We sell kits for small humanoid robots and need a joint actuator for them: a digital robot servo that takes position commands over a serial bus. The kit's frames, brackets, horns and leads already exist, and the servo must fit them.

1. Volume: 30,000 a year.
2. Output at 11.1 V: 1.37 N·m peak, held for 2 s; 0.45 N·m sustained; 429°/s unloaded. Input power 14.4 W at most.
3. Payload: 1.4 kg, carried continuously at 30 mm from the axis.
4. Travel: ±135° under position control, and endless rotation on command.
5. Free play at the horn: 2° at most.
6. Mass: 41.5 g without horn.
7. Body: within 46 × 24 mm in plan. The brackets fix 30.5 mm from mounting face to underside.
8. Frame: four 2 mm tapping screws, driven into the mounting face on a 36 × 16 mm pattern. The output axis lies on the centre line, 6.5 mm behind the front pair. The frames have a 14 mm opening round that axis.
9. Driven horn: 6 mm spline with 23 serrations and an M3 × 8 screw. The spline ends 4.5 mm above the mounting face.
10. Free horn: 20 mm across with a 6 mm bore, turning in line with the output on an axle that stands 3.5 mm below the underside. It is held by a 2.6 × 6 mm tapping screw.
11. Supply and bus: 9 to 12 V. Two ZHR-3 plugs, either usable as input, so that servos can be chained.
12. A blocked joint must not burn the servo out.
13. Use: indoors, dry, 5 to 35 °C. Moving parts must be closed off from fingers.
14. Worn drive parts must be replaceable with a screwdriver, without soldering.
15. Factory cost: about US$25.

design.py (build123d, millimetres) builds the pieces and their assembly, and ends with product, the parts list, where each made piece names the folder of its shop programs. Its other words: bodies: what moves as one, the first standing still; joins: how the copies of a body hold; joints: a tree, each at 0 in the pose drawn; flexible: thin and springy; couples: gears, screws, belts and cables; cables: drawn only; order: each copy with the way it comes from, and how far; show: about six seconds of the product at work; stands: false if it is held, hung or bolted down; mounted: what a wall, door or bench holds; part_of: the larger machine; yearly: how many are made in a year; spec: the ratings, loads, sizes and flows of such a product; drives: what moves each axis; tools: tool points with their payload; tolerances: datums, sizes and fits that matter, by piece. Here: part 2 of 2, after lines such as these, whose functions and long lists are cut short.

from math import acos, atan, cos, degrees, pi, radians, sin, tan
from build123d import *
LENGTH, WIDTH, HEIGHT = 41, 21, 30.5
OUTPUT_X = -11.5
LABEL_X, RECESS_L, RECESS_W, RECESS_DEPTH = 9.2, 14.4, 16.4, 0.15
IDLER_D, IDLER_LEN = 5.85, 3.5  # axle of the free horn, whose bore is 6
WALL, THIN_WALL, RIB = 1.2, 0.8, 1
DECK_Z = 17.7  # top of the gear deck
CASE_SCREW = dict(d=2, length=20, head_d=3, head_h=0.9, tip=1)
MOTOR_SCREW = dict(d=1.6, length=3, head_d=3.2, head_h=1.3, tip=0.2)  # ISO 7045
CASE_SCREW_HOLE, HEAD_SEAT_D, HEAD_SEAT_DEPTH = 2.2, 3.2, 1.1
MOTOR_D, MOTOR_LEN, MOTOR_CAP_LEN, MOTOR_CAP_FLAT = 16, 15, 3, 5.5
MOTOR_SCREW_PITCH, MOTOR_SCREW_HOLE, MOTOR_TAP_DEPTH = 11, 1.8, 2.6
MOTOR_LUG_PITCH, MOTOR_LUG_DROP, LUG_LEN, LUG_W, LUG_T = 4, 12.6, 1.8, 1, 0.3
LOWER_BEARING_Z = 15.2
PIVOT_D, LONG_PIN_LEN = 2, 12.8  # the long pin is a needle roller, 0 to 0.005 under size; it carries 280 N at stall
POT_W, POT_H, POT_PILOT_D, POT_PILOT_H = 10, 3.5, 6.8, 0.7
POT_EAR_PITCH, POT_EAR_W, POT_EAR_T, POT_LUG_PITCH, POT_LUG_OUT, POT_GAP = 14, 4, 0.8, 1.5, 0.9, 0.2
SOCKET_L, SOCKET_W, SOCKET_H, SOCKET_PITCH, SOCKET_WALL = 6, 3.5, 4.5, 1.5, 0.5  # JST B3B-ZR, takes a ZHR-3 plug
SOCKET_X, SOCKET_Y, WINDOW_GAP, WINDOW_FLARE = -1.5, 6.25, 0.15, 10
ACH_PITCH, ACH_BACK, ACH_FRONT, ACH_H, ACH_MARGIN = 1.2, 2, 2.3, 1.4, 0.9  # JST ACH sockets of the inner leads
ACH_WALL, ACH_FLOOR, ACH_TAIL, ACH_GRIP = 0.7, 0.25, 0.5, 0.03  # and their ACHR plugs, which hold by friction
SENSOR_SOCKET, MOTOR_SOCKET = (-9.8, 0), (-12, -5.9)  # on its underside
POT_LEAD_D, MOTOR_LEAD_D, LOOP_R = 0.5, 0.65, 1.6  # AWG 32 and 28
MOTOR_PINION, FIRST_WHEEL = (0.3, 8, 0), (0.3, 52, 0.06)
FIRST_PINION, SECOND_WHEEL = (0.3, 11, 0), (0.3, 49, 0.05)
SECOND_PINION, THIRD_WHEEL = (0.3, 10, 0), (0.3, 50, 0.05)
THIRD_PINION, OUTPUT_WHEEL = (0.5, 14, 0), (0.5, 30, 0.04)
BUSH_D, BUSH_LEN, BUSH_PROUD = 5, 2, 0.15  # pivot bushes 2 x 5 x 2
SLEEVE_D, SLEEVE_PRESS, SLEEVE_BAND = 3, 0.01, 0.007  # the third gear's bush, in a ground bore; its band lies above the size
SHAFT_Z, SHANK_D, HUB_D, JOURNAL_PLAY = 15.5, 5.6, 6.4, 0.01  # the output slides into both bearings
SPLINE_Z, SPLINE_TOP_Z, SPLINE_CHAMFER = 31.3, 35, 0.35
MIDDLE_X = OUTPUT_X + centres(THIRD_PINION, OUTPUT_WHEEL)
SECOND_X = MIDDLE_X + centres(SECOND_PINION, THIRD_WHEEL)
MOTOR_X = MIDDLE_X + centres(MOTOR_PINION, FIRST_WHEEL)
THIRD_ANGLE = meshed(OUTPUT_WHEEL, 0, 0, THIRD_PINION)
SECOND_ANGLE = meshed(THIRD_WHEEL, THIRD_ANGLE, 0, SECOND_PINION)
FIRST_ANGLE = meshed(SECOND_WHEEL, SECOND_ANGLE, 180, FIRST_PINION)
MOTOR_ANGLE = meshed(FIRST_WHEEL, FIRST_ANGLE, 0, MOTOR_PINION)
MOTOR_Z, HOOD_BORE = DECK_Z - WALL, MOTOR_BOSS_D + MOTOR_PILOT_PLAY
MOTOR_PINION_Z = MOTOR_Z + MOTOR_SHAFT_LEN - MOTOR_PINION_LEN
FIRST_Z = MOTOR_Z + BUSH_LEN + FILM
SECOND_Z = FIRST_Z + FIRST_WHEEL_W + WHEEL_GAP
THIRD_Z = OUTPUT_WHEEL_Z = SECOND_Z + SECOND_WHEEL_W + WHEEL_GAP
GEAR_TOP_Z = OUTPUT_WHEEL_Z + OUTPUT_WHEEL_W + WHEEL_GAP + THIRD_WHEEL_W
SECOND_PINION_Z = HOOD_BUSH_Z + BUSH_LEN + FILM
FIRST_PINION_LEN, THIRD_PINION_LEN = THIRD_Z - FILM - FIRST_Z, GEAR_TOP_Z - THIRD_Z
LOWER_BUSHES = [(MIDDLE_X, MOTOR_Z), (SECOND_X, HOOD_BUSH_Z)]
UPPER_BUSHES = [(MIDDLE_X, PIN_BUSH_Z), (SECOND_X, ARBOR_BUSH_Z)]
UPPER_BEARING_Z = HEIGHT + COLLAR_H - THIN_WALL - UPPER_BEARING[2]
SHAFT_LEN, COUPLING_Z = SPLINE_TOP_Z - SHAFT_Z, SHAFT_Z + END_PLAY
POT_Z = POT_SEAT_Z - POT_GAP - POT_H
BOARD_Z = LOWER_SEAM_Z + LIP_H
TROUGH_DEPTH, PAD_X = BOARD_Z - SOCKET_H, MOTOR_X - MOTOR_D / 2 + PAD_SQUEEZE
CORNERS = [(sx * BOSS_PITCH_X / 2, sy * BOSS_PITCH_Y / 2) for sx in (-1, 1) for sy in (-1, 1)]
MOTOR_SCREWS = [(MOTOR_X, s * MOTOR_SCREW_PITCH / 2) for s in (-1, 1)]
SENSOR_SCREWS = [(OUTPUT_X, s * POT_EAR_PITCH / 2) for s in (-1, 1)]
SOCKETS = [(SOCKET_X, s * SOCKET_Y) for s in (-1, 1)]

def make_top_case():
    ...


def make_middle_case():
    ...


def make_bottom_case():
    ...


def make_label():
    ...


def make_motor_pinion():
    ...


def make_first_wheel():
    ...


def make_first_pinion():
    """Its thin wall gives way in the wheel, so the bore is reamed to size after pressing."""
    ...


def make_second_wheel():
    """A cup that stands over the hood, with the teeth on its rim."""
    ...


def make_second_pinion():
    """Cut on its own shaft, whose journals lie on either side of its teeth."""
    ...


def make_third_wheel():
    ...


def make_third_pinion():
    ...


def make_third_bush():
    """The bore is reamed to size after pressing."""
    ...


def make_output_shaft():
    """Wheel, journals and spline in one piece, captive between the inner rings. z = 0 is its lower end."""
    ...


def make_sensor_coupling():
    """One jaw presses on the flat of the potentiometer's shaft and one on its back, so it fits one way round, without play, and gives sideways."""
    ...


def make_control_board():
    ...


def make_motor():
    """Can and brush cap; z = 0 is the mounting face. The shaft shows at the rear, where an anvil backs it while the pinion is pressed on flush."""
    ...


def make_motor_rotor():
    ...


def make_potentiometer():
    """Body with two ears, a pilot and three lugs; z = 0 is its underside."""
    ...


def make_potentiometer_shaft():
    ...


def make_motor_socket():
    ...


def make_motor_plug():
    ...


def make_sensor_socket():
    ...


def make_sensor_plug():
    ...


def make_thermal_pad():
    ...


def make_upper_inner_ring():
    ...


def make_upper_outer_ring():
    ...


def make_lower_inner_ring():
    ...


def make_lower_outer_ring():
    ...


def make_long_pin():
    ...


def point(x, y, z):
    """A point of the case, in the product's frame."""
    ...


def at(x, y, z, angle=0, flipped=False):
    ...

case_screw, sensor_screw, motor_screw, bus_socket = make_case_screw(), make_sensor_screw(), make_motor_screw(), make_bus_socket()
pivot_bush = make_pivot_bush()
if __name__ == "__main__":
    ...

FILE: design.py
    assembly = Compound(children=[
        at(0, 0, 0) * make_middle_case(),  # Middle case-1
        at(0, 0, 0) * make_top_case(),  # Top case-1
        at(0, 0, 0) * make_bottom_case(),  # Bottom case-1
        at(LABEL_X, 0, HEIGHT - RECESS_DEPTH) * make_label(),  # Label-1
        *[at(x, y, HEAD_SEAT_DEPTH, flipped=True) * case_screw for x, y in CORNERS],  # Case screw
        at(MOTOR_X, 0, MOTOR_Z) * make_motor(),  # Motor-1
        at(MOTOR_X, 0, MOTOR_Z) * make_motor_rotor(),  # Motor rotor-1
        *[at(x, y, DECK_Z) * motor_screw for x, y in MOTOR_SCREWS],  # Motor screw
        at(MOTOR_X, 0, MOTOR_PINION_Z, MOTOR_ANGLE) * make_motor_pinion(),  # Motor pinion-1
        *[at(x, 0, z) * pivot_bush for x, z in LOWER_BUSHES],  # Pivot bush
        *[at(x, 0, z + BUSH_LEN, flipped=True) * pivot_bush for x, z in UPPER_BUSHES],  # Pivot bush
        at(MIDDLE_X, 0, MOTOR_Z) * make_long_pin(),  # Long pin-1
        at(MIDDLE_X, 0, FIRST_Z, FIRST_ANGLE) * make_first_wheel(),  # First wheel-1
        at(MIDDLE_X, 0, FIRST_Z, FIRST_ANGLE) * make_first_pinion(),  # First pinion-1
        at(SECOND_X, 0, SECOND_Z, SECOND_ANGLE) * make_second_wheel(),  # Second wheel-1
        at(SECOND_X, 0, SECOND_PINION_Z, SECOND_ANGLE) * make_second_pinion(),  # Second pinion-1
        at(MIDDLE_X, 0, GEAR_TOP_Z, THIRD_ANGLE, flipped=True) * make_third_wheel(),  # Third wheel-1
        at(MIDDLE_X, 0, GEAR_TOP_Z, THIRD_ANGLE, flipped=True) * make_third_pinion(),  # Third pinion-1
        at(MIDDLE_X, 0, GEAR_TOP_Z, flipped=True) * make_third_bush(),  # Third bush-1
        at(OUTPUT_X, 0, SHAFT_Z) * make_output_shaft(),  # Output shaft-1
        at(OUTPUT_X, 0, COUPLING_Z) * make_sensor_coupling(),  # Sensor coupling-1
        at(OUTPUT_X, 0, UPPER_BEARING_Z) * make_upper_inner_ring(),  # Upper inner ring-1
        at(OUTPUT_X, 0, UPPER_BEARING_Z) * make_upper_outer_ring(),  # Upper outer ring-1
        at(OUTPUT_X, 0, LOWER_BEARING_Z) * make_lower_inner_ring(),  # Lower inner ring-1
        at(OUTPUT_X, 0, LOWER_BEARING_Z) * make_lower_outer_ring(),  # Lower outer ring-1
        at(OUTPUT_X, 0, POT_Z) * make_potentiometer(),  # Potentiometer-1
        at(OUTPUT_X, 0, POT_Z) * make_potentiometer_shaft(),  # Potentiometer shaft-1
        *[at(x, y, POT_Z, flipped=True) * sensor_screw for x, y in SENSOR_SCREWS],  # Sensor screw
        at(0, 0, BOARD_Z) * make_control_board(),  # Control board-1
        *[at(x, y, BOARD_Z) * bus_socket for x, y in SOCKETS],  # Bus socket
        at(*MOTOR_SOCKET, BOARD_Z) * make_motor_socket(),  # Motor socket-1
        at(*MOTOR_SOCKET, BOARD_Z) * make_motor_plug(),  # Motor plug-1
        at(*SENSOR_SOCKET, BOARD_Z, 180) * make_sensor_socket(),  # Sensor socket-1
        at(*SENSOR_SOCKET, BOARD_Z, 180) * make_sensor_plug(),  # Sensor plug-1
        at(PAD_X, 0, BOARD_Z) * make_thermal_pad(),  # Thermal pad-1
    ])

CASE_RESIN = {"material": "PA6-GF30", "finish": "#34353b plastic"}
GEAR_STEEL = {"material": "case-hardening steel 16MnCr5", "finish": "steel"}
BUSH_BRONZE = {"material": "phosphor bronze", "finish": "bronze"}
MOTOR_NAME = "brushed DC motor 16 x 15, 7.8 ohm, 6.3 mN m at 1.3 A, 22300 rpm at 11.1 V"
POT_NAME = "endless rotary potentiometer 5 kohm, 10 mm, D shaft"
UPPER_NAME, LOWER_NAME = "ball bearing MR106ZZ 6x10x3", "ball bearing MR95ZZ 5x9x3"
BOARD_SOCKETS = ["Bus socket-1", "Bus socket-2", "Motor socket-1", "Sensor socket-1"]
ABOVE, BELOW, Z_AXIS = [0, 0, 1], [0, 0, -1], [0, 0, 1]
PLUG_Z, PLUG_OUT = BOARD_Z - (ACH_H + ACH_FLOOR) / 2, ACH_FRONT + ACH_TAIL


def sensor_lead(k):
    """From a lug of the potentiometer down through the board's notch, round a service loop and into its plug."""
    x, y, turn_z = OUTPUT_X - POT_W / 2 - POT_LUG_OUT, k * ACH_PITCH, PLUG_Z - LOOP_R
    way = [(x, k * POT_LUG_PITCH, POT_Z + POT_EAR_T - LUG_LEN, BELOW), (x, y, turn_z, BELOW), (x + LOOP_R, y, turn_z - LOOP_R, [1, 0, 0]),
           (x + 2 * LOOP_R, y, turn_z, ABOVE), (SENSOR_SOCKET[0] - PLUG_OUT, y, PLUG_Z, [1, 0, 0])]
    return [["case", point(*place), heading] for *place, heading in way]


def motor_lead(side):
    """From a lug of the motor, in a slack bow between the bus sockets, into its plug."""
    lug_x, lug_z = MOTOR_X - MOTOR_CAP_FLAT - LUG_LEN, MOTOR_Z - MOTOR_LUG_DROP
    plug_x, plug_y = MOTOR_SOCKET[0] + PLUG_OUT, MOTOR_SOCKET[1] + side * ACH_PITCH / 2
    bow_x, bow_y, bow_r = SOCKET_X - SOCKET_L / 2 - RIB - side * ACH_PITCH / 3, 1 + side * MOTOR_LUG_PITCH / 2, 2 * LOOP_R
    way = [(lug_x, side * MOTOR_LUG_PITCH / 2, lug_z, [-1, 0, 0]), (bow_x + bow_r, bow_y, lug_z, [-1, 0, 0]),
           (bow_x, (bow_y + plug_y) / 2, (lug_z + PLUG_Z) / 2, [0, -1, 0.2]), (plug_x, plug_y, PLUG_Z, [-1, 0, 0])]
    return [["case", point(*place), heading] for *place, heading in way]


product = {
    "name": "Serial-bus robot servo KRS-2552R2HV",
    "yearly": 30000,
    "pieces": {
        "Top case": {"folder": "top_case", **CASE_RESIN},
        "Middle case": {"folder": "middle_case", **CASE_RESIN},
        "Bottom case": {"folder": "bottom_case", **CASE_RESIN},
        "Label": {"folder": "label", "material": "PET", "finish": "#3d3d3f plastic"},
        "Motor pinion": {"folder": "motor_pinion", "material": "brass C360", "finish": "brass"},
        "First wheel": {"folder": "first_wheel", "material": "brass C260", "finish": "brass"},
        "First pinion": {"folder": "first_pinion", "material": "phosphor bronze", "finish": "bronze"},
        "Second wheel": {"folder": "second_wheel", "material": "brass C360", "finish": "brass"},
        "Second pinion": {"folder": "second_pinion", **GEAR_STEEL},
        "Third wheel": {"folder": "third_wheel", **GEAR_STEEL},
        "Third pinion": {"folder": "third_pinion", **GEAR_STEEL},
        "Third bush": {"folder": "third_bush", **BUSH_BRONZE},
        "Pivot bush": {"folder": "pivot_bush", **BUSH_BRONZE},
        "Output shaft": {"folder": "output_shaft", "material": "stainless steel 420", "finish": "stainless steel"},
        "Sensor coupling": {"folder": "sensor_coupling", "material": "acetal (POM)", "finish": "white plastic", "flexible": True},
        "Control board": {"folder": "control_board", "material": "FR4", "finish": "green plastic"},
        "Motor": {"bought": MOTOR_NAME, "material": "steel", "finish": "zinc steel", "grams": 9.5,
                  "threads": [{"male": False, "d": MOTOR_SCREW["d"], "pitch": 0.35, "from": [0, y, 0], "to": [0, y, -MOTOR_TAP_DEPTH]} for _, y in MOTOR_SCREWS]},
        "Motor rotor": {"bought": MOTOR_NAME, "material": "steel", "finish": "steel", "grams": 4},
        "Potentiometer": {"bought": POT_NAME, "material": "PBT-GF30", "finish": "black plastic", "grams": 1.1},
        "Potentiometer shaft": {"bought": POT_NAME, "material": "steel", "finish": "steel", "grams": 0.14},
        "Upper inner ring": {"bought": UPPER_NAME, "material": "steel", "finish": "steel", "grams": 0.25},
        "Upper outer ring": {"bought": UPPER_NAME, "material": "steel", "finish": "steel", "grams": 0.5},
        "Lower inner ring": {"bought": LOWER_NAME, "material": "steel", "finish": "steel", "grams": 0.2},
        "Lower outer ring": {"bought": LOWER_NAME, "material": "steel", "finish": "steel", "grams": 0.4},
        "Long pin": {"bought": f"hardened needle roller {PIVOT_D}x{LONG_PIN_LEN}", "material": "steel", "finish": "steel", "grams": 0.3},
        "Bus socket": {"bought": "JST B3B-ZR socket, 3 contacts at 1.5 mm", "material": "PA6", "finish": "white plastic", "grams": 0.12},
        "Motor socket": {"bought": "JST BM02B-ACHSS socket, 2 contacts, 2 A", "material": "PA6", "finish": "white plastic", "grams": 0.03},
        "Motor plug": {"bought": "JST ACHR-02V-S plug, 2 contacts, 2 A", "material": "PBT-GF30", "finish": "white plastic", "grams": 0.02},
        "Sensor socket": {"bought": "JST BM03B-ACHSS socket, 3 contacts", "material": "PA6", "finish": "white plastic", "grams": 0.04},
        "Sensor plug": {"bought": "JST ACHR-03V-S plug, 3 contacts", "material": "PBT-GF30", "finish": "white plastic", "grams": 0.03},
        "Thermal pad": {"bought": "self-adhesive silicone gap pad 3 x 3 x 1.5, 3 W/mK", "material": "silicone", "finish": "grey rubber", "grams": 0.04},
        "Case screw": {"bought": "precision tapping screw 2x20, small pan head", "material": "steel", "finish": "zinc steel", "grams": 0.45,
                       "threads": [{"male": True, "d": CASE_SCREW["d"], "pitch": -0.6, "from": [0, 0, 0], "to": [0, 0, -CASE_SCREW["length"]]}]},
        "Sensor screw": {"bought": "TAPPING 2x5"},
        "Motor screw": {"bought": "ISO7045 M1.6x3"},  # precoated with thread lock
    },
    "bodies": {
        "case": ["Middle case-1"],
        "output": ["Output shaft-1", "Sensor coupling-1", "Upper inner ring-1", "Lower inner ring-1", "Potentiometer shaft-1"],
        "third gear": ["Third wheel-1", "Third pinion-1", "Third bush-1"],
        "second gear": ["Second wheel-1", "Second pinion-1"],
        "first gear": ["First wheel-1", "First pinion-1"],
        "rotor": ["Motor rotor-1", "Motor pinion-1"],
    },
    "joins": [
        ["Motor pinion-1", "Motor rotor-1", "press"],
        ["First pinion-1", "First wheel-1", "press"],
        ["Second pinion-1", "Second wheel-1", "press"],
        ["Third pinion-1", "Third wheel-1", "glue"],
        ["Third bush-1", "Third pinion-1", "press"],
        ["Sensor coupling-1", "Output shaft-1", "press"],
        ["Sensor coupling-1", "Potentiometer shaft-1", "clamp"],
        ["Upper outer ring-1", "Top case-1", "press"],
        ["Lower outer ring-1", "Middle case-1", "press"],
        *[[f"Pivot bush-{k}", "Middle case-1", "press"] for k in (1, 2)],
        *[[f"Pivot bush-{k}", "Top case-1", "press"] for k in (3, 4)],
        *[[socket, "Control board-1", "solder"] for socket in BOARD_SOCKETS],
        ["Motor plug-1", "Motor socket-1", "press"],
        ["Sensor plug-1", "Sensor socket-1", "press"],
        ["Thermal pad-1", "Control board-1", "glue"],
        ["Label-1", "Top case-1", "glue"],
    ],
    "joints": [
        # the range is that of position control; there is no stop pin, and rotation mode turns it endlessly
        {"name": "output", "type": "hinge", "on": "case", "moves": "output", "at": point(OUTPUT_X, 0, UPPER_BEARING_Z), "axis": Z_AXIS, "range": [-135, 135]},
        {"name": "third gear", "type": "hinge", "on": "case", "moves": "third gear", "at": point(MIDDLE_X, 0, THIRD_Z), "axis": Z_AXIS},
        {"name": "second gear", "type": "hinge", "on": "case", "moves": "second gear", "at": point(SECOND_X, 0, SECOND_PINION_Z), "axis": Z_AXIS},
        {"name": "first gear", "type": "hinge", "on": "case", "moves": "first gear", "at": point(MIDDLE_X, 0, FIRST_Z), "axis": Z_AXIS},
        {"name": "rotor", "type": "hinge", "on": "case", "moves": "rotor", "at": point(MOTOR_X, 0, MOTOR_Z), "axis": Z_AXIS},
    ],
    "couples": [
        {"follows": "third gear", "drive": "output", "ratio": -OUTPUT_WHEEL[1] / THIRD_PINION[1], "between": ["Third pinion-1", "Output shaft-1"]},
        {"follows": "second gear", "drive": "third gear", "ratio": -THIRD_WHEEL[1] / SECOND_PINION[1], "between": ["Second pinion-1", "Third wheel-1"]},
        {"follows": "first gear", "drive": "second gear", "ratio": -SECOND_WHEEL[1] / FIRST_PINION[1], "between": ["First pinion-1", "Second wheel-1"]},
        {"follows": "rotor", "drive": "first gear", "ratio": -FIRST_WHEEL[1] / MOTOR_PINION[1], "between": ["Motor pinion-1", "First wheel-1"]},
    ],
    # 6.3 mN m x 310.2 x 70% = 1.37 N m at stall, a third of it sustained; 22300 rpm / 310.2 = 431 deg/s
    "drives": [{"joint": "output", "by": ["Motor-1", "Motor rotor-1"], "rated": 0.45, "peak": 1.37, "speed": 429, "brake": False}],
    "tools": [{"on": "Output shaft-1", "at": point(OUTPUT_X, 0, SPLINE_TOP_Z), "payload_kg": 1.4}],
    # Rails. VBUS: 9 to 12 V from the host, in at either socket (J1, J2) and on through the other; 0.43 A at the rated torque, 1.3 A at most.
    #        The suppressor D1 clamps it under 22 V; the bridge and the regulator bear 45 V.
    #        +5V: from the regulator U3, 15 mA, for the controller U1, the potentiometer and the thermistor.
    # Motor: bridge U2 (3.6 A peak, limited to 1.3 A across the shunt R1), by the red and the black lead from the socket J3 (2 A).
    # Potentiometer: +5V, wiper and ground, by three leads from the socket J4; the wiper goes to an analogue input of U1.
    # Shunt and thermistor: to analogue inputs of U1. It sums the current's square, and after 2 s of stall (16 K in the winding) falls back
    #        to 0.43 A. RT1 reads the motor's can through the gap pad: at 70 C U1 warns the host, and at 80 C
    #        the torque goes off and U2 shorts the motor's leads, so that the joint sinks slowly. U2 has its own cut-out.
    # Bus signal: both sockets to the UART of U1.
    # No brake, fan or stop button: the host sends torque-off or cuts VBUS. Its plug-in leads end at the sockets.
    "cables": [
        *[{"d": MOTOR_LEAD_D, "finish": f"{colour} plastic", "through": motor_lead(side)} for side, colour in ((1, "red"), (-1, "black"))],
        *[{"d": POT_LEAD_D, "finish": f"{colour} plastic", "through": sensor_lead(k)} for k, colour in ((-1, "red"), (0, "yellow"), (1, "green"))],
    ],
    "order": [
        {"put": ["Middle case-1"]},
        {"put": ["Lower outer ring-1", "Lower inner ring-1"], "from": ABOVE, "travel": 10},
        {"put": ["Pivot bush-1", "Pivot bush-2"], "from": ABOVE, "travel": 8},
        # motor and potentiometer come with their leads soldered on and their plugs crimped
        {"group": "motor", "steps": [{"put": ["Motor-1", "Motor rotor-1"]}, {"put": ["Motor pinion-1"], "from": ABOVE, "travel": 5}]},
        {"put": ["@motor"], "from": BELOW, "travel": 20},
        {"put": ["Motor screw-1", "Motor screw-2"], "from": ABOVE, "travel": 16},
        # the pinion is pressed into its wheel, and then its bore is reamed to size
        {"group": "first gear", "steps": [{"put": ["First wheel-1"]}, {"put": ["First pinion-1"], "from": ABOVE, "travel": 4}]},
        {"put": ["@first gear"], "path": [[-3, 0, 0], [0, 0, 14]]},  # its rim slides under the hood
        {"put": ["Long pin-1"], "from": ABOVE, "travel": 14},
        {"group": "second gear", "steps": [{"put": ["Second wheel-1"]}, {"put": ["Second pinion-1"], "from": ABOVE, "travel": 6}]},
        {"put": ["@second gear"], "from": ABOVE, "travel": 14},
        {"group": "output", "steps": [{"put": ["Output shaft-1"]}, {"put": ["Sensor coupling-1"], "from": BELOW, "travel": 8}]},
        {"put": ["@output"], "from": ABOVE, "travel": 16},
        # the bush is pressed in and reamed to size before the wheel is bonded on
        {"group": "third gear", "steps": [{"put": ["Third pinion-1"]}, {"put": ["Third bush-1"], "from": BELOW, "travel": 7},
                                          {"put": ["Third wheel-1"], "from": ABOVE, "travel": 4}]},
        {"put": ["@third gear"], "from": ABOVE, "travel": 16},
        # the upper bearing is pressed in by its outer ring; the case then slides onto the journal, the pin and the second pinion
        {"group": "top", "steps": [{"put": ["Top case-1"]}, {"put": ["Upper inner ring-1", "Upper outer ring-1"], "from": BELOW, "travel": 18},
                                   {"put": ["Pivot bush-3", "Pivot bush-4"], "from": BELOW, "travel": 16}]},
        {"put": ["@top"], "from": ABOVE, "travel": 24},
        # the potentiometer centres itself in the coupling, and is screwed tight there
        {"put": ["Potentiometer-1", "Potentiometer shaft-1"], "from": BELOW, "travel": 20},
        {"put": ["Sensor screw-1", "Sensor screw-2"], "from": BELOW, "travel": 16},
        {"group": "board", "steps": [{"put": ["Control board-1"]}, {"put": BOARD_SOCKETS, "from": BELOW, "travel": 5}]},
        {"put": ["@board"], "from": BELOW, "travel": 12},
        {"put": ["Thermal pad-1", "Motor plug-1", "Sensor plug-1"], "from": BELOW, "travel": 8},
        {"put": ["Bottom case-1"], "from": BELOW, "travel": 10},
        {"put": [f"Case screw-{k + 1}" for k in range(len(CORNERS))], "from": BELOW, "travel": 26},
        {"put": ["Label-1"], "from": ABOVE, "travel": 8},
    ],
    "show": [
        {"move": {"output": 135}, "seconds": 1.2},
        {"move": {"output": -135}, "seconds": 2},
        {"move": {"output": 45}, "seconds": 1.4},
        {"move": {"output": -45}, "seconds": 0.8},
        {"move": {"output": 0}, "seconds": 0.6},
    ],
    "tolerances": {"Third bush": {"features": [{"at": [(SLEEVE_D + SLEEVE_PRESS) / 2, 0, THIRD_PINION_LEN / 2], "size": [0, SLEEVE_BAND]}]}},
    "stands": False,
    "mounted": ["Top case-1"],
    "part_of": "humanoid robot",
    "spec": {"size": [LENGTH, WIDTH, SPLINE_TOP_Z + IDLER_LEN], "grams": 41.5, "volts": 11.1, "watts": 14.4,
             "mates": [["Output shaft-1", "M3"]], "loads": [{"joint": "output", "newton_metres": 1.37}]},
}
